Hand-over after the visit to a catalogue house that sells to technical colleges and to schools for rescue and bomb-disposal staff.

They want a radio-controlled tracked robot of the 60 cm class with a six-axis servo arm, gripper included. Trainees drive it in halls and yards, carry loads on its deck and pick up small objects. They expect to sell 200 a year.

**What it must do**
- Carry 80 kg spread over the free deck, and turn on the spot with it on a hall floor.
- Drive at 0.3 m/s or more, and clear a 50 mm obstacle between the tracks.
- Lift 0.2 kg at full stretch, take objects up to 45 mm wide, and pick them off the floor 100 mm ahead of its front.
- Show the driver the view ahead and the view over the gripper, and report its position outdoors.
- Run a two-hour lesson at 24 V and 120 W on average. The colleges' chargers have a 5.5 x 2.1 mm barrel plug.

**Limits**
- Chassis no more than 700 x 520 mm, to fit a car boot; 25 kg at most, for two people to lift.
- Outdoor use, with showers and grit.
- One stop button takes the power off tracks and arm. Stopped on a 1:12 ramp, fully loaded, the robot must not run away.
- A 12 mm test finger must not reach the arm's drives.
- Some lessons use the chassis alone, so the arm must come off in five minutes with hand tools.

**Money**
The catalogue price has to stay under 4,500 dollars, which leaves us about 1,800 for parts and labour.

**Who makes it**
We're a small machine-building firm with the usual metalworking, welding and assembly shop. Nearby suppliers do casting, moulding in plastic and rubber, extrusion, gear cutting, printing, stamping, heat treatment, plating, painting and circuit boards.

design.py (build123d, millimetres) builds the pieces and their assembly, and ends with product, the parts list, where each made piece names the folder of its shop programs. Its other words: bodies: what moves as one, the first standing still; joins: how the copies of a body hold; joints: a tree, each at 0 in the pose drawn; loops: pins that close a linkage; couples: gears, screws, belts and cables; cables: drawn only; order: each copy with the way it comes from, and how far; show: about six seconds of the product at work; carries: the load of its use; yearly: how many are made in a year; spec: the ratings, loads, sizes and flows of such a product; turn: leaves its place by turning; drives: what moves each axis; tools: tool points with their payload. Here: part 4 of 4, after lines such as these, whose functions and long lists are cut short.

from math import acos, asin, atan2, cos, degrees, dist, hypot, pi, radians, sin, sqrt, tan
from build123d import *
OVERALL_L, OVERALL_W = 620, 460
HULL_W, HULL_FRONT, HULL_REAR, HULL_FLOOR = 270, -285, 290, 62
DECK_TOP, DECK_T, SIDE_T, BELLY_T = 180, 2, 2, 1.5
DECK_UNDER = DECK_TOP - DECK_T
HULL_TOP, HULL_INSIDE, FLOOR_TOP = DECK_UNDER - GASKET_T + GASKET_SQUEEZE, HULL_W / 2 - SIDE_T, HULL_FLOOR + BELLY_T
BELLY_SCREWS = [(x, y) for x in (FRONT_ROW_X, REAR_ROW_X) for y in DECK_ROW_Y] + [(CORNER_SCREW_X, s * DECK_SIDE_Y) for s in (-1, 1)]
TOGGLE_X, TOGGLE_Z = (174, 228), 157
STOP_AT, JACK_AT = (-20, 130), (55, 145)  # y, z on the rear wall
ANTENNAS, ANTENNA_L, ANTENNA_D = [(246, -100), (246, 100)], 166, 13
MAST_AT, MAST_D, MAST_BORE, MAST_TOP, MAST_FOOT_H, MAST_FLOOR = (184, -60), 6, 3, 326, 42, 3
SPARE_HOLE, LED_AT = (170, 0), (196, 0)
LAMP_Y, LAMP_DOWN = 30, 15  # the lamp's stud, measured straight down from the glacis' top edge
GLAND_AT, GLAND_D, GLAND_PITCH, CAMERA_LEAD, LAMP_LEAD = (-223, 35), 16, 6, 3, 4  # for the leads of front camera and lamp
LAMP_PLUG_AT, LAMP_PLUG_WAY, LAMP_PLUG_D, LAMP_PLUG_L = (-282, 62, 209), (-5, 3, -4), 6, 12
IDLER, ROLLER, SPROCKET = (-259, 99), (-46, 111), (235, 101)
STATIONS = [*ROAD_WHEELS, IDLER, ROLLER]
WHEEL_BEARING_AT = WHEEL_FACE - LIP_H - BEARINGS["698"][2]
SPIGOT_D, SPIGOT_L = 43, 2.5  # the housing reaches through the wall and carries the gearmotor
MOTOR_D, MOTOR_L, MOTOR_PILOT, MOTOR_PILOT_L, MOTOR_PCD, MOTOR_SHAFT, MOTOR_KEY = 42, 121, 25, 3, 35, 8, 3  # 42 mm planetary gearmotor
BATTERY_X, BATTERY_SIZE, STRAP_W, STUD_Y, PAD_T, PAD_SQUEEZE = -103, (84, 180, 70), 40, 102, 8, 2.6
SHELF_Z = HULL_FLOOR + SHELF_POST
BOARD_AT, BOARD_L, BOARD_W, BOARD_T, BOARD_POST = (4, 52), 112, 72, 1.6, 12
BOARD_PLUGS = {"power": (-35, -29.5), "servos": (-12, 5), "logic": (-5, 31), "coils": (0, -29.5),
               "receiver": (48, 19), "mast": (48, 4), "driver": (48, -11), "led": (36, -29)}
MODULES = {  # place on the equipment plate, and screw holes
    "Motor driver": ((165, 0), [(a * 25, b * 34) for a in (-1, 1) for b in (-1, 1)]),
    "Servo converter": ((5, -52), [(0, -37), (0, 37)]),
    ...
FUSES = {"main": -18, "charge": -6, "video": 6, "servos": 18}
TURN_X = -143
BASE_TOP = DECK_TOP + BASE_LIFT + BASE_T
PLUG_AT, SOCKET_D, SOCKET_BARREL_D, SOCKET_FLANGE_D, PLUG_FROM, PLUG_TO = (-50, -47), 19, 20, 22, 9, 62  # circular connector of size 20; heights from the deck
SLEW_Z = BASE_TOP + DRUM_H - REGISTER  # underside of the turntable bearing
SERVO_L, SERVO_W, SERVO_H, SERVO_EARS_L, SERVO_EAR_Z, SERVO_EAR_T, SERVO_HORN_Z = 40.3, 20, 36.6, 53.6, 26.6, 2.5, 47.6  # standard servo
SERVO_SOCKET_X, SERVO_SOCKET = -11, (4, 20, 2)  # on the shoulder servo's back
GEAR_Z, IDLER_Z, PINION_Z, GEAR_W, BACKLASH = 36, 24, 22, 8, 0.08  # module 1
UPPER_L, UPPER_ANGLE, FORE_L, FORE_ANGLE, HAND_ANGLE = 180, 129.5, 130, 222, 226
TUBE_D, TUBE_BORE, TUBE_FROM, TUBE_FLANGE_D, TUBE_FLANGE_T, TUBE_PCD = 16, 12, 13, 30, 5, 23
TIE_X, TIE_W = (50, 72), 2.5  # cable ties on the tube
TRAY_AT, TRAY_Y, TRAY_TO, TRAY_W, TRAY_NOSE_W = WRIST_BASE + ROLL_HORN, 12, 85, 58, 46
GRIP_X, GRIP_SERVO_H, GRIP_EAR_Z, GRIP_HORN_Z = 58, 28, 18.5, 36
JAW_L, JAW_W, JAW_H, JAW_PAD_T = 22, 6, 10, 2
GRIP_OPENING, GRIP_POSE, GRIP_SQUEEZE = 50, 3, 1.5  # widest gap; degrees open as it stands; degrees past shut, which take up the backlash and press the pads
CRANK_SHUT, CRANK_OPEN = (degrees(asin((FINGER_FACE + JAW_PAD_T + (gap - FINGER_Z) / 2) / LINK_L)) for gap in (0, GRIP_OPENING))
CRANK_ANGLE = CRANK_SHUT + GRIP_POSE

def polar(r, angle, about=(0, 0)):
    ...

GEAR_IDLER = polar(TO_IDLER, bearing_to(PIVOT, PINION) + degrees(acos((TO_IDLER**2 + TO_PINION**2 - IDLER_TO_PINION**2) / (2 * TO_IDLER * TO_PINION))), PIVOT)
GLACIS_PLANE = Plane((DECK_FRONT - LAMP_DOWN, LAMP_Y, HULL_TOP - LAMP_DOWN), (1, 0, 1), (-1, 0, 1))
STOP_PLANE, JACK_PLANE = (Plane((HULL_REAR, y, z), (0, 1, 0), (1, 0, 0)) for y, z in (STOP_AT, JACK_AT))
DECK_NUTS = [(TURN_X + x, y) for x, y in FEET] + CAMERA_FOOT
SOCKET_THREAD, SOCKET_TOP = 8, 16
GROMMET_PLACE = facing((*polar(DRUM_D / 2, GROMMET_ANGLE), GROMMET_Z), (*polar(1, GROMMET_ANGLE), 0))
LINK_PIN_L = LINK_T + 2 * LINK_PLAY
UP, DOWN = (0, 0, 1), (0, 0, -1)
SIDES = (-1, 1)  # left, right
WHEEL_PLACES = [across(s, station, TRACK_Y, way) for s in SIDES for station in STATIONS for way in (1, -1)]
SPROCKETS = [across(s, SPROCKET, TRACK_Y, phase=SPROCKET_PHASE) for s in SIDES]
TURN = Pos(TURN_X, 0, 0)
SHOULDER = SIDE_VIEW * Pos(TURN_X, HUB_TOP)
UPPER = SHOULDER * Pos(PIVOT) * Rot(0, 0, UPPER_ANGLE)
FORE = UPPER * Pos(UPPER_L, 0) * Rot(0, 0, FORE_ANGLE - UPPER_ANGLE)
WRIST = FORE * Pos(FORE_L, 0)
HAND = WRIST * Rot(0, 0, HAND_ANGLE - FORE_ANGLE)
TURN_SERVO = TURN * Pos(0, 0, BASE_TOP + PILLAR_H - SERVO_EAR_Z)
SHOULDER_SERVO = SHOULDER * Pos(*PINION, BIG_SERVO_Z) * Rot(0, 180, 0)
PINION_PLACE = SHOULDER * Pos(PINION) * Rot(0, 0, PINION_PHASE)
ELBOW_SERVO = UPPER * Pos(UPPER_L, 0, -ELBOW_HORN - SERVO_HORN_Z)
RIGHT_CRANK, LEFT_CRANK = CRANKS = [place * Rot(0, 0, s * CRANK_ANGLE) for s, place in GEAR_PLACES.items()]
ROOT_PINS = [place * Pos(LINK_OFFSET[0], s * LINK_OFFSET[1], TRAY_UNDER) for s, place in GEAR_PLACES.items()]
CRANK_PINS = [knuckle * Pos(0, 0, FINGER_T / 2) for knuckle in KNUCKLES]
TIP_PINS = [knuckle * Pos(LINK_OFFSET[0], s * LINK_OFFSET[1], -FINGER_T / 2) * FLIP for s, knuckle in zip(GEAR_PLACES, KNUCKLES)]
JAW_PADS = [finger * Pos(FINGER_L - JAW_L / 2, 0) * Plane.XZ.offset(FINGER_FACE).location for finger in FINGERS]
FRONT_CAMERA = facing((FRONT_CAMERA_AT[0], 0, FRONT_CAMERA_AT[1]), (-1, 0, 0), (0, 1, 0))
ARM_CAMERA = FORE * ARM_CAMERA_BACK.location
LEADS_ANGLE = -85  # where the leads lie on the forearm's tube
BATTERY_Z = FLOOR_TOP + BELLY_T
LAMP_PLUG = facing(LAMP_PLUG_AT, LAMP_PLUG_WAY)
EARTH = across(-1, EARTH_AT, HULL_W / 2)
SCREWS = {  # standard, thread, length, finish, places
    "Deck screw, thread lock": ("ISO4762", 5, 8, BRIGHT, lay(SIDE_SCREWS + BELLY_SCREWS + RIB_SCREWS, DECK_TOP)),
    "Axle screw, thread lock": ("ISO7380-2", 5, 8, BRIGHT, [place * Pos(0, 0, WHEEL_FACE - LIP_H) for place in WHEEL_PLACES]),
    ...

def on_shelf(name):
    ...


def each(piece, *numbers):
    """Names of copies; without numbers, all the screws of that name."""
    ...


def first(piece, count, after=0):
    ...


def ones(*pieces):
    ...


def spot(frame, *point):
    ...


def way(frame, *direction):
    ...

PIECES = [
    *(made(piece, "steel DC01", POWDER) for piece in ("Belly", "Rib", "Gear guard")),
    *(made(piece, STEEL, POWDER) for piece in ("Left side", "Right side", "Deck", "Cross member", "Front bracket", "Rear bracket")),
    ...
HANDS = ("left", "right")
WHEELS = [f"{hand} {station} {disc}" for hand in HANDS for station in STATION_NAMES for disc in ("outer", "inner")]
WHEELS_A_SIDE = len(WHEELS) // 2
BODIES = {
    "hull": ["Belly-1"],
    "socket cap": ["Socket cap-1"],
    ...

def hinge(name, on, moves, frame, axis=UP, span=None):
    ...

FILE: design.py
JOINTS = [
    *(hinge(f"{hand} track", "hull", f"{hand} sprocket", Pos(place.position), (0, -1, 0)) for hand, place in zip(HANDS, SPROCKETS)),
    *(hinge(wheel, "hull", wheel, Pos((place * Pos(0, 0, WHEEL_BEARING_AT + 3)).position), (0, -1, 0)) for wheel, place in zip(WHEELS, WHEEL_PLACES)),
    {"name": "socket cap", "type": "slide", "on": "hull", "moves": "socket cap", "at": spot(JACK_PLANE.location, 0, 0, 1), "axis": [1, 0, 0], "range": [0, 10], "loose": True},
    hinge("turn", "hull", "turntable", TURN * Pos(0, 0, SLEW_Z + 5), span=[-90, 90]),
    hinge("shoulder", "turntable", "upper arm", UPPER, span=[-100, 80]),
    hinge("shoulder idler", "turntable", "shoulder idler", SHOULDER * Pos(GEAR_IDLER)),
    hinge("shoulder pinion", "turntable", "shoulder pinion", PINION_PLACE),
    hinge("elbow", "upper arm", "forearm", FORE, span=[-125, 55]),
    hinge("wrist", "forearm", "wrist", HAND, span=[FORE_ANGLE - HAND_ANGLE - 90, FORE_ANGLE - HAND_ANGLE + 90]),
    hinge("roll", "wrist", "hand", HAND * Pos(TRAY_AT, 0, 0), (1, 0, 0), [-90, 90]),
    hinge("grip", "hand", "right crank", RIGHT_CRANK, span=[-GRIP_POSE - GRIP_SQUEEZE, round(CRANK_OPEN - CRANK_ANGLE)]),
    hinge("left crank", "hand", "left crank", LEFT_CRANK),
    *(hinge(f"{hand} link", "hand", f"{hand} link", pin * Pos(0, 0, LINK_PIN_L / 2)) for hand, pin in zip(HANDS[::-1], ROOT_PINS)),
    *(hinge(f"{hand} finger", f"{hand} crank", f"{hand} finger", pin * Pos(0, 0, LINK_PIN_L / 2)) for hand, pin in zip(HANDS[::-1], CRANK_PINS))]


def drive(joint, fixed, moving, rated, peak, speed):
    return {"joint": joint, "by": [fixed, moving], "rated": rated, "peak": peak, "speed": speed, "brake": False}


# ---------------------------------------------------------------- cables
def cable(d, colour, *points):
    """Points are (body, place); the way at each is worked out from its neighbours, unless a third item gives it."""
    through = []
    for k, (body, place, *given) in enumerate(points):
        ahead, behind = Vector(points[min(k + 1, len(points) - 1)][1]) - Vector(place), Vector(place) - Vector(points[max(k - 1, 0)][1])
        direction = Vector(given[0]) if given else sum((v.normalized() for v in (ahead, behind) if v.length), Vector())
        through.append([body, list(place), [round(v, 3) for v in direction.normalized()]])
    return {"d": d, "finish": f"{colour} rubber", "through": through}


def wire(d, colour, start, leaves, *rest):
    """A cable on the hull: its start and the way it leaves, points between, its end and the way it arrives."""
    *between, end, arrives = rest
    return cable(d, colour, ("hull", start, leaves), *(("hull", point) for point in between), ("hull", end, arrives))


def port(module_name, x, y, z):
    return spot(on_shelf(module_name), x, y, z)


def pad(x, y, z=9):
    return [BOARD_AT[0] + x, BOARD_AT[1] + y, SHELF_Z + BOARD_POST + BOARD_T + z]


def pole(k):
    return port("Terminal block", (k - 2.5) * 52 / 6, 0, 17)


def tag(toggle, side):
    return [TOGGLE_X[toggle] + 9 * side, -HULL_INSIDE + 26, TOGGLE_Z]


def on(body, frame, *points):
    return [(body, spot(frame, *point)) for point in points]


def fuse(name, side):
    return port("Fuse block", FUSES[name], 16 * side, 14)


FORWARD, BACK, LEFT, RIGHT = (-1, 0, 0), (1, 0, 0), (0, -1, 0), (0, 1, 0)
PLUG_X, PLUG_Y, PLUG_TOP, PLUG_FOOT = TURN_X + PLUG_AT[0], PLUG_AT[1], DECK_TOP + PLUG_TO, DECK_TOP - SOCKET_THREAD
BATTERY_TOP = BATTERY_Z + BATTERY_SIZE[2]
DRIVER = {name: port("Motor driver", 23, 9 * (k - 2.5), 17) for k, name in enumerate(("left A", "left B", "plus", "minus", "right B", "right A"))}
BLADES = {"coil": -18, "rest": -6, "working": 6, "common": 18}  # the brake relay's two rows: the left track's, and the right one's
COIL_PINS = {name: pad(BOARD_PLUGS["coils"][0] + 4 * (k - 1), BOARD_PLUGS["coils"][1], 13) for k, name in enumerate(("coils", "button", "battery"))}


def blade(name, side):
    return port("Brake relay", BLADES[name], 8 * side, 32)


def motor_tag(side, along, up):
    """On a gearmotor's terminal box: `along` the motor from the box's middle, outward, and `up` from its axis."""
    return [SPROCKET[0] - MOTOR_D / 2 - (2.5 if up else 4), side * (HULL_W / 2 - SPIGOT_L - MOTOR_L + 7 + along), SPROCKET[1] + up]


def through_gland(s):
    return [[GLAND_AT[0], GLAND_AT[1] + s * GLAND_PITCH / 2, DECK_TOP + z] for z in (-14, -8, 22, 24)]


def from_plug(dx, dy):
    """The slack loop that the arm's leads make between the plug and the upper arm."""
    return [("hull", [PLUG_X + dx, PLUG_Y + dy, PLUG_TOP], UP),
            *(("hull", [PLUG_X + x + dx, PLUG_Y + y + dy, PLUG_TOP + z]) for x, y, z in ((-5, -12, 13), (-12, -26, 1), (-19, -21, -22), (-28, -5, -29), (-35, 10, -12))),
            ("turntable", [PLUG_X - 35 + dx, PLUG_Y + 15 + dy, 278])]


def up_the_arm(k):
    """The k-th servo lead, from the plug over the left plate's face to the arm's back."""
    return from_plug(-2, 2 * k - 3) + on("upper arm", UPPER, (22, 36, 25 - 2 * k), (40, 28, 24 - 2 * k), (57, 15, 24 - 2 * k), (72, -5, 23 - 2 * k), (80, -18, 16 - k), (92, -21, 6 - 2 * k))


def along_the_forearm(k):
    """On between the plates, in a loop that hangs to the right of the elbow, and along the tube under its ties."""
    z, beside = 1 - 2.5 * k, polar(TUBE_D / 2 + 1.4, LEADS_ANGLE + 17 - 17 * k)
    return (up_the_arm(k) + on("upper arm", UPPER, (104, -6, z), (118, 9, z), (126, 22, z - 4), (124, 32, z - 18), (132, 36 + k, z - 36), (148, 32 + k, z - 42))
            + on("forearm", FORE, (26, 16 - k, z - 36), (32, 6 - k, z - 20), (TIE_X[0] - 4, *beside), (TIE_X[0], *beside), (TIE_X[1], *beside), (TIE_X[1] + 3, *beside),
                 (86, beside[0] + 8, -14 - k)))


# Supply rails. Power, motor and stop circuits run in single cores, with insulated receptacles on the relays; the other leads are sheathed with their return, which passes by a fuse or toggle uncut.
#   24 V, 30 A: battery > main fuse > main toggle > terminal block (poles 3 to 5 plus, 0 to 2 minus, bonded to the hull). Charged from the socket on the rear wall through the 5 A fuse.
#   24 V, switched: terminal block > relay contact > motor driver (2 x 9.5 A); > 10 A fuse > servo converter.
#   24 V, 3 A: terminal block > 3 A fuse > video converter; > the control board's battery input; > stop button > the board's button input, and the coils of relay and brake relay > the board's latch.
#   7.2 V, 20 A: servo converter > control board > a fuse and a shunt for each servo: turntable 5 A, shoulder 5 A, elbow 4 A, wrist 3 A, roll 2 A, gripper 2 A.
#   12 V, 3 A, not cut by the stop: video converter > video transmitter > both cameras; > second toggle > lamp; > control board > 5 V, 1 A > controller, receiver, mast head, status LED.
# Gearmotors: the driver's output A > working contact of a changeover > its common > motor > output B; a link joins the rest contact to output B. Each encoder has its own lead to the driver,
# which takes its commands from the control board.
# The stop button, a blown fuse or a flat battery drops both relays: tracks and arm lose their supply, and the links short the motors, so the robot only creeps on a slope.
# The latch is fed through the button and lets go within 3 ms of a stop. The controller sees the button too and clears its commands; only the handset, with its sticks centred, arms it again.
# Turntable, shoulder, elbow, wrist, roll and gripper servos: one loom from the board, through the arm's plug (6 poles for pulses, 6 for 7.2 V, 4 for their return, 3 for the camera).
# Their leads have cores of 0.35 mm2 (3 thick) or 0.25 mm2 (2.6 thick), and each servo has its own potentiometer. A second lead, looped round the drum, shares the shoulder servo's current.
# The fuses guard the leads; the shunts guard the servos. The gripper stops closing at 0.4 A (0.25 N m, 4 N on each pad), and a joint that draws over its rated share of the
# stall current for a second has its target taken back until it no longer does.
# The receiver's telemetry channel carries battery volts, servo currents, the stop's state and the mast's position to the handset. At 22 V handset and status LED warn; at 21 V the arm sets its load down.
# Every lead to the deck has a service loop, with which the deck lifts 150; each then unplugs inside the hull, and the lamp's at its own plug.
CABLES = [
    wire(4, "red", [BATTERY_X + 30, -73, BATTERY_TOP + 8], UP, [-50, -80, 162], [40, -92, 140], fuse("main", -1), DOWN),
    wire(4, "red", fuse("main", 1), UP, [84, -66, 136], [134, -56, 139], [156, -72, 155], [165, -92, 157], tag(0, -1), LEFT),
    wire(4, "red", tag(0, 1), RIGHT, [180, -76, 157], [156, -42, 145], [134, -33, 136], [116, -32, 130], pole(5), DOWN),
    wire(4, "black", [BATTERY_X + 30, -65, BATTERY_TOP + 8], UP, [-50, -60, 162], [40, -36, 142], pole(0), DOWN),
    wire(4, "black", spot(EARTH, 0, 0, -10), RIGHT, [180, -114, 80], [150, -114, 100], [70, -112, 118], [50, -86, 124], [50, -54, 124], [60, -40, 122], pole(0), DOWN),
    wire(4, "red", pole(4), UP, [110, -48, 128], [134, -72, 134], [147, -80, 141], port("Relay", -8, 7, 36), DOWN),
    wire(4, "red", port("Relay", 8, 7, 36), UP, [174, -72, 148], [182, -38, 149], [188, -12, 134], DRIVER["plus"], DOWN),
    wire(4, "black", pole(1), UP, [92, -22, 133], [134, -8, 135], [174, 2, 135], DRIVER["minus"], DOWN),
    wire(3, "red", DRIVER["left A"], UP, [178, -27, 130], [166, -40, 138], [166, -58, 141], blade("working", -1), DOWN),
    wire(3, "red", DRIVER["right A"], UP, [184, 14, 140], [173, -18, 147], [171, -42, 144], blade("working", 1), DOWN),
    wire(3, "red", blade("common", -1), UP, [192, -63, 141], [206, -44, 141], [211, -25, 134], motor_tag(-1, 2, 7), DOWN),
    wire(3, "red", blade("common", 1), UP, [192, -42, 143], [202, -8, 146], [210, 16, 134], motor_tag(1, 2, 7), DOWN),
    *(wire(3, "black", motor_tag(s, -2, 7), UP, [200, 15 * s, 121], DRIVER[f"{hand} B"], DOWN) for s, hand in zip(SIDES, HANDS)),
    wire(3, "black", blade("rest", -1), UP, [160, -58, 146], [166, -36, 154], [176, -24, 152], [182, -18, 136], DRIVER["left B"], DOWN),  # the left track's shorting link
    wire(3, "black", blade("rest", 1), UP, [159, -38, 139], [163, -10, 144], [170, 5, 143], [180, 12, 130], DRIVER["right B"], DOWN),  # the right one's
    *(wire(2, "grey", motor_tag(s, 0, 0), FORWARD, [200, 25 * s, 102], [191, 35 * s, 104], [173, 36 * s, 104], port("Motor driver", 0, 28 * s, 9), (0, -s, 0)) for s in SIDES),
    wire(3, "red", port("Relay", 8, 7, 36), UP, [160, -88, 143], [134, -90, 138], [112, -93, 128], fuse("servos", -1), DOWN),
    wire(3, "red", fuse("servos", 1), UP, [94, -54, 123], [64, -53, 114], port("Servo converter", 37, -4, 16), FORWARD),
    wire(3, "black", pole(2), UP, [73, -39, 124], [56, -45, 114], port("Servo converter", 37, 6, 16), FORWARD),
    *(wire(3.6, colour, port("Servo converter", -32 + dx, 31, 16), RIGHT, pad(BOARD_PLUGS["power"][0] + dx, BOARD_PLUGS["power"][1] - 5, 5), RIGHT)
      for colour, dx in (("red", -2.5), ("black", 2.5))),
    wire(2.5, "red", pole(3), UP, [93, -48, 130], [94, -78, 130], fuse("video", -1), DOWN),
    wire(2.5, "red", fuse("video", 1), UP, [90, -48, 126], [88, -22, 120], [88, -12, 108], port("Video converter", 0, -16, 8), RIGHT),
    wire(2.5, "black", pole(1), UP, [78, -26, 121], [80, -18, 120], [80, -11, 109], port("Video converter", -12, -16, 8), RIGHT),
    wire(2.5, "grey", port("Video converter", 6, 16, 8), RIGHT, [102, 41, 105], [122, 52, 105], port("Video transmitter", -21, -12, 10), BACK),
    wire(2.5, "grey", port("Video converter", -12, 16, 8), RIGHT, [73, 46, 110], [62, 76, 130], [14, 84, 130], pad(*BOARD_PLUGS["logic"]), DOWN),
    wire(2.5, "grey", port("Video converter", 12, -16, 8), LEFT, [108, -14, 110], [134, -17, 124], [180, -9, 122], [195, -10, 120], [208, -24, 130], [218, -76, 152], tag(1, -1), LEFT),
    wire(LAMP_LEAD, "dark grey", tag(1, 1), RIGHT, [228, -88, 164], [202, -88, 152], [176, -112, 140], [134, -112, 137], [40, -106, 148], [-60, -98, 164], [-150, -92, 156], [-206, -84, 138],
         [-232, -40, 136], [-232, 14, 130], [-226, 40, 146], *through_gland(1), [-232, 43, 216], [-250, 49, 218], [-268, 54, 218], *(spot(LAMP_PLUG, 0, 0, -k * LAMP_PLUG_L / 3) for k in (2, 1)), LAMP_PLUG_AT, LAMP_PLUG_WAY),
    wire(LAMP_LEAD, "dark grey", LAMP_PLUG_AT, LAMP_PLUG_WAY, *(spot(LAMP_PLUG, 0, 0, k * LAMP_PLUG_L / 3) for k in (1, 2)), [-292, 75, 194], [-283, 77, 185], [-276, 63, 187], [-276, LAMP_Y + 16, 190], LEFT),
    wire(2, "yellow", fuse("video", 1), UP, [104, -48, 126], [134, -26, 128], [172, -32, 121], [200, -30, 119], [230, -18, 128], [HULL_REAR - 28, STOP_AT[0] + 4, STOP_AT[1]], BACK),
    wire(2, "yellow", [HULL_REAR - 28, STOP_AT[0] - 4, STOP_AT[1]], FORWARD, [232, -38, 134], [208, -86, 140], [178, -98, 143], port("Relay", 8, -7, 36), DOWN),
    wire(2, "yellow", port("Relay", 8, -7, 36), UP, [160, -92, 148], [152, -76, 147], [147, -67, 138], blade("coil", -1), DOWN),
    wire(2, "black", port("Relay", -8, -7, 36), UP, [146, -94, 139], [140, -82, 130], [139, -58, 128], [143, -51, 135], blade("coil", 1), DOWN),
    wire(2, "black", blade("coil", 1), UP, [140, -44, 137], [104, -12, 139], [50, 8, 140], [9, 18, 136], COIL_PINS["coils"], DOWN),
    wire(2, "yellow", blade("coil", -1), UP, [139, -60, 134], [126, -38, 140], [102, -16, 138], [50, 4, 137], [13, 16, 133], COIL_PINS["button"], DOWN),
    wire(2, "orange", fuse("video", 1), UP, [88, -52, 130], [70, -14, 133], [46, 2, 133], [17, 16, 130], COIL_PINS["battery"], DOWN),
    wire(3, "grey", [HULL_REAR - 13, *JACK_AT], FORWARD, [215, 44, 140], [160, 18, 130], [134, 0, 127], [116, -16, 128], [100, -40, 142], [84, -80, 140], fuse("charge", -1), DOWN),
    wire(3, "grey", fuse("charge", 1), UP, [66, -40, 140], [-20, 19, 164], [-58, 56, 160], [BATTERY_X + 28, 62, BATTERY_TOP + 6], DOWN),
    wire(2, "orange", port("Receiver", -16, 0, 9), FORWARD, [72, 72, 113], [64, 73, 123], [57, 72, 123], pad(*BOARD_PLUGS["receiver"]), DOWN),
    wire(2.5, "orange", pad(*BOARD_PLUGS["driver"]), UP, [70, 34, 126], [125, 8, 122], port("Motor driver", -24, 0, 13), DOWN),
    wire(2.5, "dark grey", pad(*BOARD_PLUGS["mast"]), UP, [76, 46, 133], [134, 24, 138], [165, 34, 153], [212, 36, 164], [234, 0, 166], [226, -44, 164], [200, -58, 152], [*MAST_AT, 164], [*MAST_AT, 172],
         [*MAST_AT, 240], [*MAST_AT, MAST_TOP], UP),
    wire(1.5, "grey", pad(*BOARD_PLUGS["led"]), UP, [70, 16, 131], [134, 8, 140], [150, 0, 156], [160, -28, 166], [195, -34, 166], [218, -8, 160], [204, 20, 156], [182, 14, 156], [190, 2, 160],
         [*LED_AT, DECK_UNDER - 5], UP),
    wire(2, "tan", port("Receiver", 16, -10, 9), BACK, [123, 54, 118], [134, 40, 134], [170, 22, 146], [240, 14, 152], [270, -26, 158], [266, -72, 146], [252, -96, 146], [*ANTENNAS[0], DECK_TOP - 9], UP),
    wire(2, "tan", port("Video transmitter", 21, 12, 10), BACK, [198, 84, 114], [202, 100, 142], [178, 104, 162], [154, 80, 165], [176, 56, 165], [215, 66, 154], [240, 92, 148],
         [*ANTENNAS[1], DECK_TOP - 9], UP),
    wire(8, "dark grey", pad(*BOARD_PLUGS["servos"], 13), UP, [-30, 48, 149], [-110, 14, 156], [-170, 6, 140], [-214, -6, 114], [-214, -40, 108], [PLUG_X - 2, PLUG_Y + 2, 134], [PLUG_X, PLUG_Y + 2, PLUG_FOOT], UP),
    wire(3, "dark grey", port("Video transmitter", -5, -21, 10), LEFT, [146, 32, 118], [124, 18, 131], [80, 6, 148], [-60, -26, 156], [-150, -30, 150], [-176, -22, 110], [-172, -56, 96], [-184, -62, 126],
         [PLUG_X + 4, PLUG_Y - 4, PLUG_FOOT], UP),
    wire(CAMERA_LEAD, "dark grey", port("Video transmitter", 5, -21, 10), LEFT, [156, 33, 122], [134, 32, 132], [90, 34, 146], [-60, 32, 170], [-150, 44, 152], [-190, 76, 116], [-226, 66, 104], [-222, 32, 130],
         *through_gland(-1), [-215, 29, 216], [-201, 18, 218], [-200, 5, 217], spot(FRONT_CAMERA, 0, 0, -4), FORWARD),
    wire(3, "black", [PLUG_X + 2, PLUG_Y + 3, PLUG_TOP], UP, [-197, -36, 253], [-205, -30, 240], [-203, -31, 216], *(spot(TURN * Pos(0, 0, BASE_TOP) * GROMMET_PLACE, 0, 0, z) for z in (6, 2, -8, -11)),
         [TURN_X - 20, -19, 198], [TURN_X - 6, -22, 194], spot(TURN_SERVO, 2, -SERVO_W / 2, 6), RIGHT),
    cable(3, "black", *from_plug(1, -3)[:6], ("turntable", [-226, -38, 270]), ("turntable", [-222, -40, 290]), ("turntable", [-210, -44, 293]), ("turntable", [-202, -47, 279]),
          ("turntable", [-186, -58, 266]), ("turntable", [-156, -67, 274]), ("turntable", spot(SHOULDER_SERVO, SERVO_SOCKET_X, SERVO_SOCKET[1] / 4, -SERVO_SOCKET[2]), RIGHT)),
    cable(2.6, "black", ("hull", [PLUG_X - 1, PLUG_Y + 4, PLUG_TOP], UP),
          *(("hull", point) for point in ([-202, -34, 256], [-210, -25, 240], [-207, -19, 208], [-198, 4, 195], [-182, 40, 194], [-143, 57, 195], [-108, 42, 205], [-90, 10, 215],
                                          [-59, -20, 213], [-38, -42, 206], [-44, -58, 211])),
          ("turntable", [-89, -62, 239]), ("turntable", [-126, -66, 264]), ("turntable", spot(SHOULDER_SERVO, SERVO_SOCKET_X, -SERVO_SOCKET[1] / 4, -SERVO_SOCKET[2]), RIGHT)),
    cable(4, "dark grey", *from_plug(2, 0), *on("upper arm", UPPER, (26, 20, 27), (44, 0, 27), (76, -21, 24), (104, -32, 22), (135, -33, 22), (166, -27, 22), (188, -13, 21)),
          *on("forearm", FORE, (12, -21, 15)), ("forearm", spot(ARM_CAMERA, 0, 0, -4), way(ARM_CAMERA, *UP))),
    cable(2.6, "black", *up_the_arm(3), *on("upper arm", UPPER, (104, -19, -16), (122, -4, -40)), ("upper arm", spot(ELBOW_SERVO, -SERVO_L / 2 - 10, 0, 6), way(UPPER, *BACK))),
    cable(2.6, "black", *along_the_forearm(0), *on("forearm", FORE, (94, 19, -13), (104, 19, -11)), ("forearm", spot(WRIST, -22, SERVO_W / 2, -10), way(WRIST, *LEFT))),
    cable(2.6, "white", *along_the_forearm(1), *on("forearm", FORE, (95, 19, -13), (108, 21, -5), (121, 29, 0)), *on("wrist", HAND, (9, 33, 0), (20, 24, 0)), ("wrist", spot(HAND, 23, 10, 0), way(HAND, *LEFT))),
    cable(2.6, "white", *along_the_forearm(2), *on("forearm", FORE, (95, 19, -17), (108, 21, -18), (121, 25, -22)), *on("wrist", HAND, (8, 20, -34), (14, 0, -38), (20, -18, -26)),
          *on("hand", HAND, (32, -24, -6)), ("hand", spot(HAND, GRIP_X - SERVO_W / 2, -15, 4), way(HAND, 1, 0.5, 0)))]


# ---------------------------------------------------------------- order of assembly
def put(copies, source=None, travel=20):
    return {"put": [copies] if isinstance(copies, str) else copies, **({"from": list(source), "travel": travel} if source else {})}


def led_in(copies, *moves):
    """Copies that come in by several straight moves, each a direction and a length, listed from their place outward."""
    return {**put(copies), "path": [[round(length * v, 3) for v in direction] for direction, length in moves]}


def screwed(piece, *numbers):
    """Screws that come in along their own axis."""
    return put(each(piece, *numbers), way(SCREWS[piece][4][numbers[0] - 1 if numbers else 0], *UP), SCREWS[piece][2] + 5)


def from_both_sides(piece):
    half = len(SCREWS[piece][4]) // 2
    return [screwed(piece, *range(start, start + half)) for start in (1, half + 1)]


def group(name, *steps):
    return {"group": name, "steps": list(steps)}


def rings(piece, *numbers):
    return each(f"{piece} bearing inner ring", *numbers) + each(f"{piece} bearing outer ring", *numbers)


def housing_steps(n, out, inward):
    return [group(f"bearing unit {n}", put(f"Bearing housing-{n}"), put(rings("Drive", 2 * n - 1), inward), put(f"Bearing spacer-{n}", out, 30), put(rings("Drive", 2 * n), out),
                  put(f"Drive shaft-{n}", inward, 80)),
            put(f"@bearing unit {n}", out, 30), led_in(first("Housing screw", 4, 4 * n - 4), (inward, 70), (FORWARD, 70), (UP, 120))]


def drive_steps(n, out, inward):
    return [led_in([f"Gearmotor-{n}", f"Gearmotor shaft-{n}"], (inward, 22), (UP, 30), (FORWARD, 50), (inward, 25), (UP, 100)),
            screwed("Motor screw", *range(4 * n - 3, 4 * n + 1)), put(f"Shim-{n}", out, 60), put(f"Sprocket rim-{2 * n - 1}", out, 60),
            put(f"Key-{n}", way(SPROCKETS[n - 1], *BACK), 40), put(f"Sprocket-{n}", out, 50), put(f"Sprocket rim-{2 * n}", out), put(f"Sprocket cap-{n}", out), screwed("Sprocket screw, thread lock", n)]


def frame_steps(n, out, inward):
    discs = range((n - 1) * WHEELS_A_SIDE + 1, n * WHEELS_A_SIDE + 1)
    steps = [put(f"Inner plate-{n}"), put(first("Axle", len(STATIONS), (n - 1) * len(STATIONS)), out, 30), put(first("Plate sleeve", 3, 3 * n - 3), out),
             put(f"{HANDS[n - 1].capitalize()} plate-1", out, 30), screwed("Tie bolt", n)]
    for numbers, source in ((discs[::2], out), (discs[1::2], inward)):
        steps.append(put(each("Wheel spacer", *numbers), source))
        for k in numbers:
            steps += [group(WHEELS[k - 1], put(f"Wheel-{k}"), put(rings("Wheel", k), source)), put(f"@{WHEELS[k - 1]}", source)]
        steps.append(screwed("Axle screw, thread lock", *numbers))
    # The endless belt is slipped over the wheels with the frame slid back; the frame is then pushed forward and its bolts are tightened
    return [group(f"track frame {n}", *steps), put(f"@track frame {n}", out, 80), put(first("Slot washer", 2, 2 * n - 2), out), screwed("Slot bolt", 2 * n - 1, 2 * n),
            {"put": [f"Track-{n}"], "in_place": "wound"}]


ALONG_FORE, ALONG_HAND, HAND_DOWN, HAND_UP = way(FORE, *BACK), way(HAND, *BACK), way(HAND, *RIGHT), way(HAND, *LEFT)
ORDER = [
    put("Belly-1"), led_in(first("Hull nut", len(BELLY_SCREWS), 11), (DOWN, 8), (LEFT, 280)),
    group("left wall", put("Left side-1"), put(first("Hull nut", 4), DOWN, 130)), put("@left wall", LEFT, 40),
    group("rib", put("Rib-1"), put(first("Hull nut", 3, 8), DOWN, 40)), put("@rib", RIGHT, 300),
    group("right wall", put("Right side-1"), put(first("Hull nut", 4, 4), DOWN, 130)), put("@right wall", RIGHT, 40),
    put(first("Cross member", 2), LEFT, 350), put(first("Front bracket", 2), FORWARD, 40), put(first("Rear bracket", 2), BACK),
    put(first("Plate post", 4), DOWN, 35), put(first("Battery stud", 2), DOWN), put("Edge trim-1", DOWN, 10),
    screwed("Earth screw"), led_in("Earth nut-1", (RIGHT, 12), (UP, 50), (RIGHT, 30), (UP, 70)),
    put("Lamp-1", way(GLACIS_PLANE.location, *UP)), led_in("Lamp nut-1", (way(GLACIS_PLANE.location, *DOWN), 14), (BACK, 60), (UP, 60)),
    put("Stop button-1", BACK, 35), led_in("Stop button nut-1", (FORWARD, 70), (UP, 70)), put("Charge socket-1", BACK), led_in("Socket nut-1", (FORWARD, 70), (UP, 70)),
    put("Socket cap-1", BACK),
    *housing_steps(1, LEFT, RIGHT), *housing_steps(2, RIGHT, LEFT), *drive_steps(1, LEFT, RIGHT), *drive_steps(2, RIGHT, LEFT), *frame_steps(1, LEFT, RIGHT), *frame_steps(2, RIGHT, LEFT),
    group("electronics", put("Equipment plate-1"), put(first("Board post", 4), DOWN), put(ones(*MODULES), UP), screwed("Module screw"), put("Control board-1", UP), screwed("Board screw")),
    led_in("@electronics", (UP, 3), (FORWARD, 110), (UP, 110)), screwed("Plate screw"),
    led_in(first("Toggle switch", 2), (RIGHT, 50), (UP, 50)), put(first("Toggle nut", 2), LEFT, 25),
    put("Battery tray-1", UP, 130), put("Battery-1", UP, 130), group("strap", put("Battery strap-1"), put("Battery pad-1", DOWN, 80)), put("@strap", UP, 130),
    put(first("Strap nut", 2), UP, 130),
    group("deck", put("Deck-1"), put(first("Deck nut", len(DECK_NUTS)), DOWN), put("Deck gasket-1", DOWN), put(first("Antenna socket", 2), UP), put(first("Antenna nut", 2), DOWN),
          put(ones("Control antenna", "Antenna"), UP), put("Mast seal-1", UP), put("Mast foot-1", UP), put("Mast nut-1", DOWN),
          put("Mast tube-1", UP, 50), screwed("Mast screw"), put("Mast head-1", UP), put("Status LED-1", DOWN), put(ones("Blanking plug", "Gland", "Arm socket"), UP),
          put(ones("Gland nut", "Arm socket nut"), DOWN), put("Front camera bracket-1", UP), screwed("Bracket screw, thread lock"), put("Camera-1", FORWARD), screwed("Camera screw", 1, 2)),
    put("@deck", UP, 40), screwed("Deck screw, thread lock"), put("Lamp plug-1", UP),

    group("gripper", put("Gripper tray-1"), group("follower", put("Follower gear-1"), put("Finger post-1", HAND_DOWN)), put("@follower", HAND_DOWN), screwed("Finger post screw, thread lock"),
          group("roll", put("Wrist bracket-1"), put(ones("Roll servo", "Roll horn"), way(HAND, *FORWARD), 50), screwed("Roll servo screw")), put("@roll", way(HAND, *FORWARD)),
          screwed("Roll horn screw"), put(first("Gripper post", 4), HAND_UP), screwed("Gripper servo screw", 5, 6),
          put(ones("Gripper servo", "Gripper horn"), HAND_UP, 30), screwed("Gripper servo screw", 1, 2, 3, 4),
          put("Drive gear-1", HAND_DOWN), put(first("Finger link", 2), HAND_DOWN), put(first("Link pin", 2), HAND_DOWN), screwed("Link screw, thread lock", 1, 2),
          put(first("Finger crank", 2), HAND_DOWN), screwed("Drive finger screw"), screwed("Follower finger screw"),
          *(step for n, pad in enumerate(JAW_PADS, 1) for step in (group(f"finger {n}", put(f"Finger-{n}"), put(f"Jaw pad-{n}", way(pad, *UP))), put(f"@finger {n}", ALONG_HAND, 30))),
          put(each("Link pin", 3, 4), HAND_DOWN), screwed("Link screw, thread lock", 3, 4), put(each("Link pin", 5, 6), HAND_UP), screwed("Link screw, thread lock", 5, 6),
          put("Gear cover-1", HAND_DOWN), screwed("Gear cover screw")),
    group("forearm", put("Forearm tube-1"), put("Wrist clevis-1", ALONG_FORE), screwed("Flange screw"), put(ones("Wrist servo", "Wrist horn"), ALONG_FORE, 30), *from_both_sides("Clevis screw"),
          group("wrist pivot", put("Pivot disc-2"), put(rings("Pivot", 2), RIGHT)), put("@wrist pivot", RIGHT), put("@gripper", ALONG_HAND, 40), screwed("Wrist horn screw"), screwed("Wrist disc screw"),
          put("Stub washer-1", RIGHT), screwed("Stub screw")),
    # The elbow servo hangs loose on its spacers while root and left plate go on. Pivot and seats then hold it in line, and its four screws are tightened last.
    group("upper arm", put("Right arm plate-1"), put("Shoulder gear-1", LEFT), screwed("Gear screw", 5, 6, 7, 8), put(first("Arm post", 3), LEFT), screwed("Post screw", 4, 5, 6),
          put(first("Servo spacer", 4), RIGHT), put(ones("Elbow servo", "Elbow horn"), RIGHT, 30),
          group("root", put("Forearm root-1"), put("Elbow pivot-1", LEFT)), put("@root", LEFT), screwed("Elbow horn screw"),
          group("left plate", put("Pivot disc-1"), put(rings("Pivot", 1), RIGHT), put("Left arm plate-1", LEFT), screwed("Elbow disc screw")), put("@left plate", LEFT),
          screwed("Gear screw", 1, 2, 3, 4), screwed("Post screw", 1, 2, 3), put(first("Servo washer", 4), RIGHT, 30), screwed("Elbow servo screw")),
    group("arm", put("Base cross-1"), put(first("Servo pillar", 2), UP), screwed("Pillar screw"), put(ones("Turntable servo", "Turntable horn"), UP, 40), screwed("Turntable servo screw"),
          group("drive arm", put("Drive arm-1"), put(first("Arm dowel", 2), UP)), put("@drive arm", UP), screwed("Drive arm screw"), put("Coupling disc-1", UP),
          put("Drum-1", UP, 70), screwed("Drum screw"), put("Grommet-1", way(GROMMET_PLACE, *UP)),
          group("hub", put("Turntable hub-1"), put(first("Drive dowel", 2), UP), put(rings("Turntable", 1), DOWN), put(first("Keeper washer", 4), DOWN), screwed("Keeper screw")),
          put("@hub", UP), put(first("Ring spacer", 6), UP), put("Clamp ring-1", UP), screwed("Ring screw"),
          put("Shoulder block-1", UP), put(first("Block washer", 2), UP), screwed("Block screw"),
          group("left cheek", put("Left cheek-1"), put(rings("Shoulder", 1), LEFT), put(ones("Shoulder servo", "Shoulder servo socket", "Shoulder spindle"), LEFT, 30), screwed("Shoulder servo screw"),
                put("Pinion-1", RIGHT), put("Pinion washer-1", RIGHT, 30), put("Pinion screw, thread lock-1", RIGHT, 35)),
          led_in("@left cheek", (LEFT, 5), (UP, 60)), screwed("Cheek screw", 1, 2), put("Idler pin-1", RIGHT), screwed("Idler screw, thread lock", 1), put("Idler gear-1", RIGHT, 45), put("@upper arm", RIGHT, 45),
          group("right cheek", put("Right cheek-1"), put(rings("Shoulder", 2), RIGHT), put(rings("Pinion", 1), RIGHT)),
          put("@right cheek", RIGHT, 12), screwed("Cheek screw", 3, 4), screwed("Idler screw, thread lock", 2),
          *from_both_sides("Pivot screw, thread lock"), group("guard", put("Gear guard-1"), put("Guard nut-1", BACK, 10)), put("@guard", UP, 70), screwed("Guard screw"),
          put("Front guard-1", FORWARD, 60), screwed("Front guard screw"), put("@forearm", ALONG_FORE, 30),
          group("arm camera", put("Arm camera bracket-1"), put("Camera-2", way(ARM_CAMERA, *UP)), screwed("Camera screw", 3, 4)), put("@arm camera", way(FORE, *LEFT)), screwed("Tube screw"),
          {"put": first("Cable tie", 2), "in_place": "tied"}),
    put(first("Foot spacer", 4), UP), put("@arm", UP, 70), screwed("Foot screw"), put("Arm plug-1", UP, 10)]

product = {
    "name": "Tracked robot with a servo arm",
    "yearly": 200,
    "pieces": {name: entry for piece in PIECES for name, entry in piece.items()},
    "bodies": BODIES,
    "joins": [
        # TIG welds along the hull's corners, fillets at rib, cross members and brackets; the welder also fills the bend reliefs
        *([side, other, "weld"] for side in ones("Left side", "Right side") for other in ("Belly-1", "Rib-1", *first("Cross member", 2))),
        *([bracket, "Belly-1", "weld"] for bracket in first("Front bracket", 2) + first("Rear bracket", 2)),
        *([f"Hull nut-{n}", f"{host}-1", "press"] for n, host in enumerate(["Left side"] * 4 + ["Right side"] * 4 + ["Rib"] * 3 + ["Belly"] * len(BELLY_SCREWS), 1)),
        *([insert, host, "press"] for host, inserts in (("Belly-1", first("Plate post", 4) + first("Battery stud", 2)), ("Deck-1", first("Deck nut", len(DECK_NUTS))),
                                                        ("Equipment plate-1", first("Board post", 4)), ("Gear guard-1", ["Guard nut-1"]), ("Forearm root-1", ["Elbow pivot-1"]),
                                                        ("Turntable hub-1", first("Drive dowel", 2)), ("Drive arm-1", first("Arm dowel", 2))) for insert in inserts),
        *([f"Wheel bearing outer ring-{n}", f"Wheel-{n}", join] for n in range(1, len(WHEELS) + 1) for join in ("press", "snap")),
        *([f"Drive bearing outer ring-{n}", f"Bearing housing-{(n + 1) // 2}", "press"] for n in range(1, 5)),
        *([f"Pivot bearing outer ring-{n}", f"Pivot disc-{n}", "press"] for n in (1, 2)),
        ["Shoulder bearing outer ring-1", "Left cheek-1", "press"], ["Shoulder bearing outer ring-2", "Right cheek-1", "press"],
        ["Pinion bearing outer ring-1", "Right cheek-1", "press"], ["Turntable bearing inner ring-1", "Turntable hub-1", "press"],
        ["Pinion bearing inner ring-1", "Pinion-1", "glue"], ["Edge trim-1", "Rib-1", "clamp"], ["Deck gasket-1", "Deck-1", "glue"],
        *([f"Jaw pad-{n}", f"Finger-{n}", "glue"] for n in (1, 2)), *([tie, "Forearm tube-1", "tie"] for tie in first("Cable tie", 2)),
        ["Battery pad-1", "Battery strap-1", "glue"], ["Mast head-1", "Mast tube-1", "glue"], ["Mast tube-1", "Mast foot-1", "glue"], ["Status LED-1", "Deck-1", "glue"]],
    "joints": JOINTS,
    "loops": [{"between": [f"{hand} link", f"{hand} finger"], "at": spot(pin, 0, 0, LINK_PIN_L / 2), "axis": way(pin, *UP)} for hand, pin in zip(HANDS[::-1], TIP_PINS)],
    "couples": [
        *({"follows": wheel, "drive": f"{HANDS[k // WHEELS_A_SIDE]} track", "between": [f"Wheel-{k + 1}", f"Sprocket-{k // WHEELS_A_SIDE + 1}"], "belt": f"Track-{k // WHEELS_A_SIDE + 1}"}
          for k, wheel in enumerate(WHEELS)),
        {"follows": "shoulder idler", "drive": "shoulder", "ratio": -GEAR_Z / IDLER_Z, "between": ["Idler gear-1", "Shoulder gear-1"]},
        {"follows": "shoulder pinion", "drive": "shoulder idler", "ratio": -IDLER_Z / PINION_Z, "between": ["Pinion-1", "Idler gear-1"]},
        {"follows": "left crank", "drive": "grip", "ratio": -1, "between": ["Follower gear-1", "Drive gear-1"]}],
    "drives": [  # at the joint: the shoulder's are its servo's times 36 / 22, less the gears' loss. Within these ranges the hand can reach hull and tracks.
        *(drive(f"{hand} track", f"Gearmotor-{n}", f"Gearmotor shaft-{n}", 7, 12, 600) for n, hand in enumerate(HANDS, 1)),
        drive("turn", "Turntable servo-1", "Turntable horn-1", 1.4, 3.5, 330), drive("shoulder", "Shoulder servo-1", "Shoulder spindle-1", 3.2, 7.5, 150),
        drive("elbow", "Elbow servo-1", "Elbow horn-1", 1.2, 2.5, 320), drive("wrist", "Wrist servo-1", "Wrist horn-1", 0.8, 2, 330),
        drive("roll", "Roll servo-1", "Roll horn-1", 0.4, 1.1, 400), drive("grip", "Gripper servo-1", "Gripper horn-1", 0.4, 1.1, 400)],
    "tools": [{"on": "Jaw pad-1", "at": spot(JAW_PADS[0], 0, 0, JAW_PAD_T), "payload_kg": 0.2}],
    "carries": [{"on": ["Deck-1"], "newtons": 785}],
    "cables": CABLES,
    "order": ORDER,
    "show": [{"move": {"left track": 540, "right track": 540}, "seconds": 1.2, "steady": True},
             {"move": {"shoulder": 62, "elbow": -25, "wrist": 5, "grip": 50}, "seconds": 1.2},
             {"move": {"grip": 10}, "seconds": 0.4},
             {"move": {"shoulder": -35, "elbow": -5, "wrist": -50}, "seconds": 1.1},
             {"move": {"turn": 85, "roll": 90}, "seconds": 1},
             {"move": {"shoulder": 45, "elbow": -30, "wrist": 25, "roll": 0}, "seconds": 1},
             {"move": {"grip": 50}, "seconds": 0.4},
             {"move": {"turn": 0, "shoulder": 0, "elbow": 0, "wrist": 0, "grip": 0, "left track": 900, "right track": 180}, "seconds": 1.2}],
    "spec": {"size": [None, OVERALL_W, None],
             "grams": 22000,
             "volts": 24, "watts": 120, "run_hours": 2, "use": "vehicle, outdoor"}}
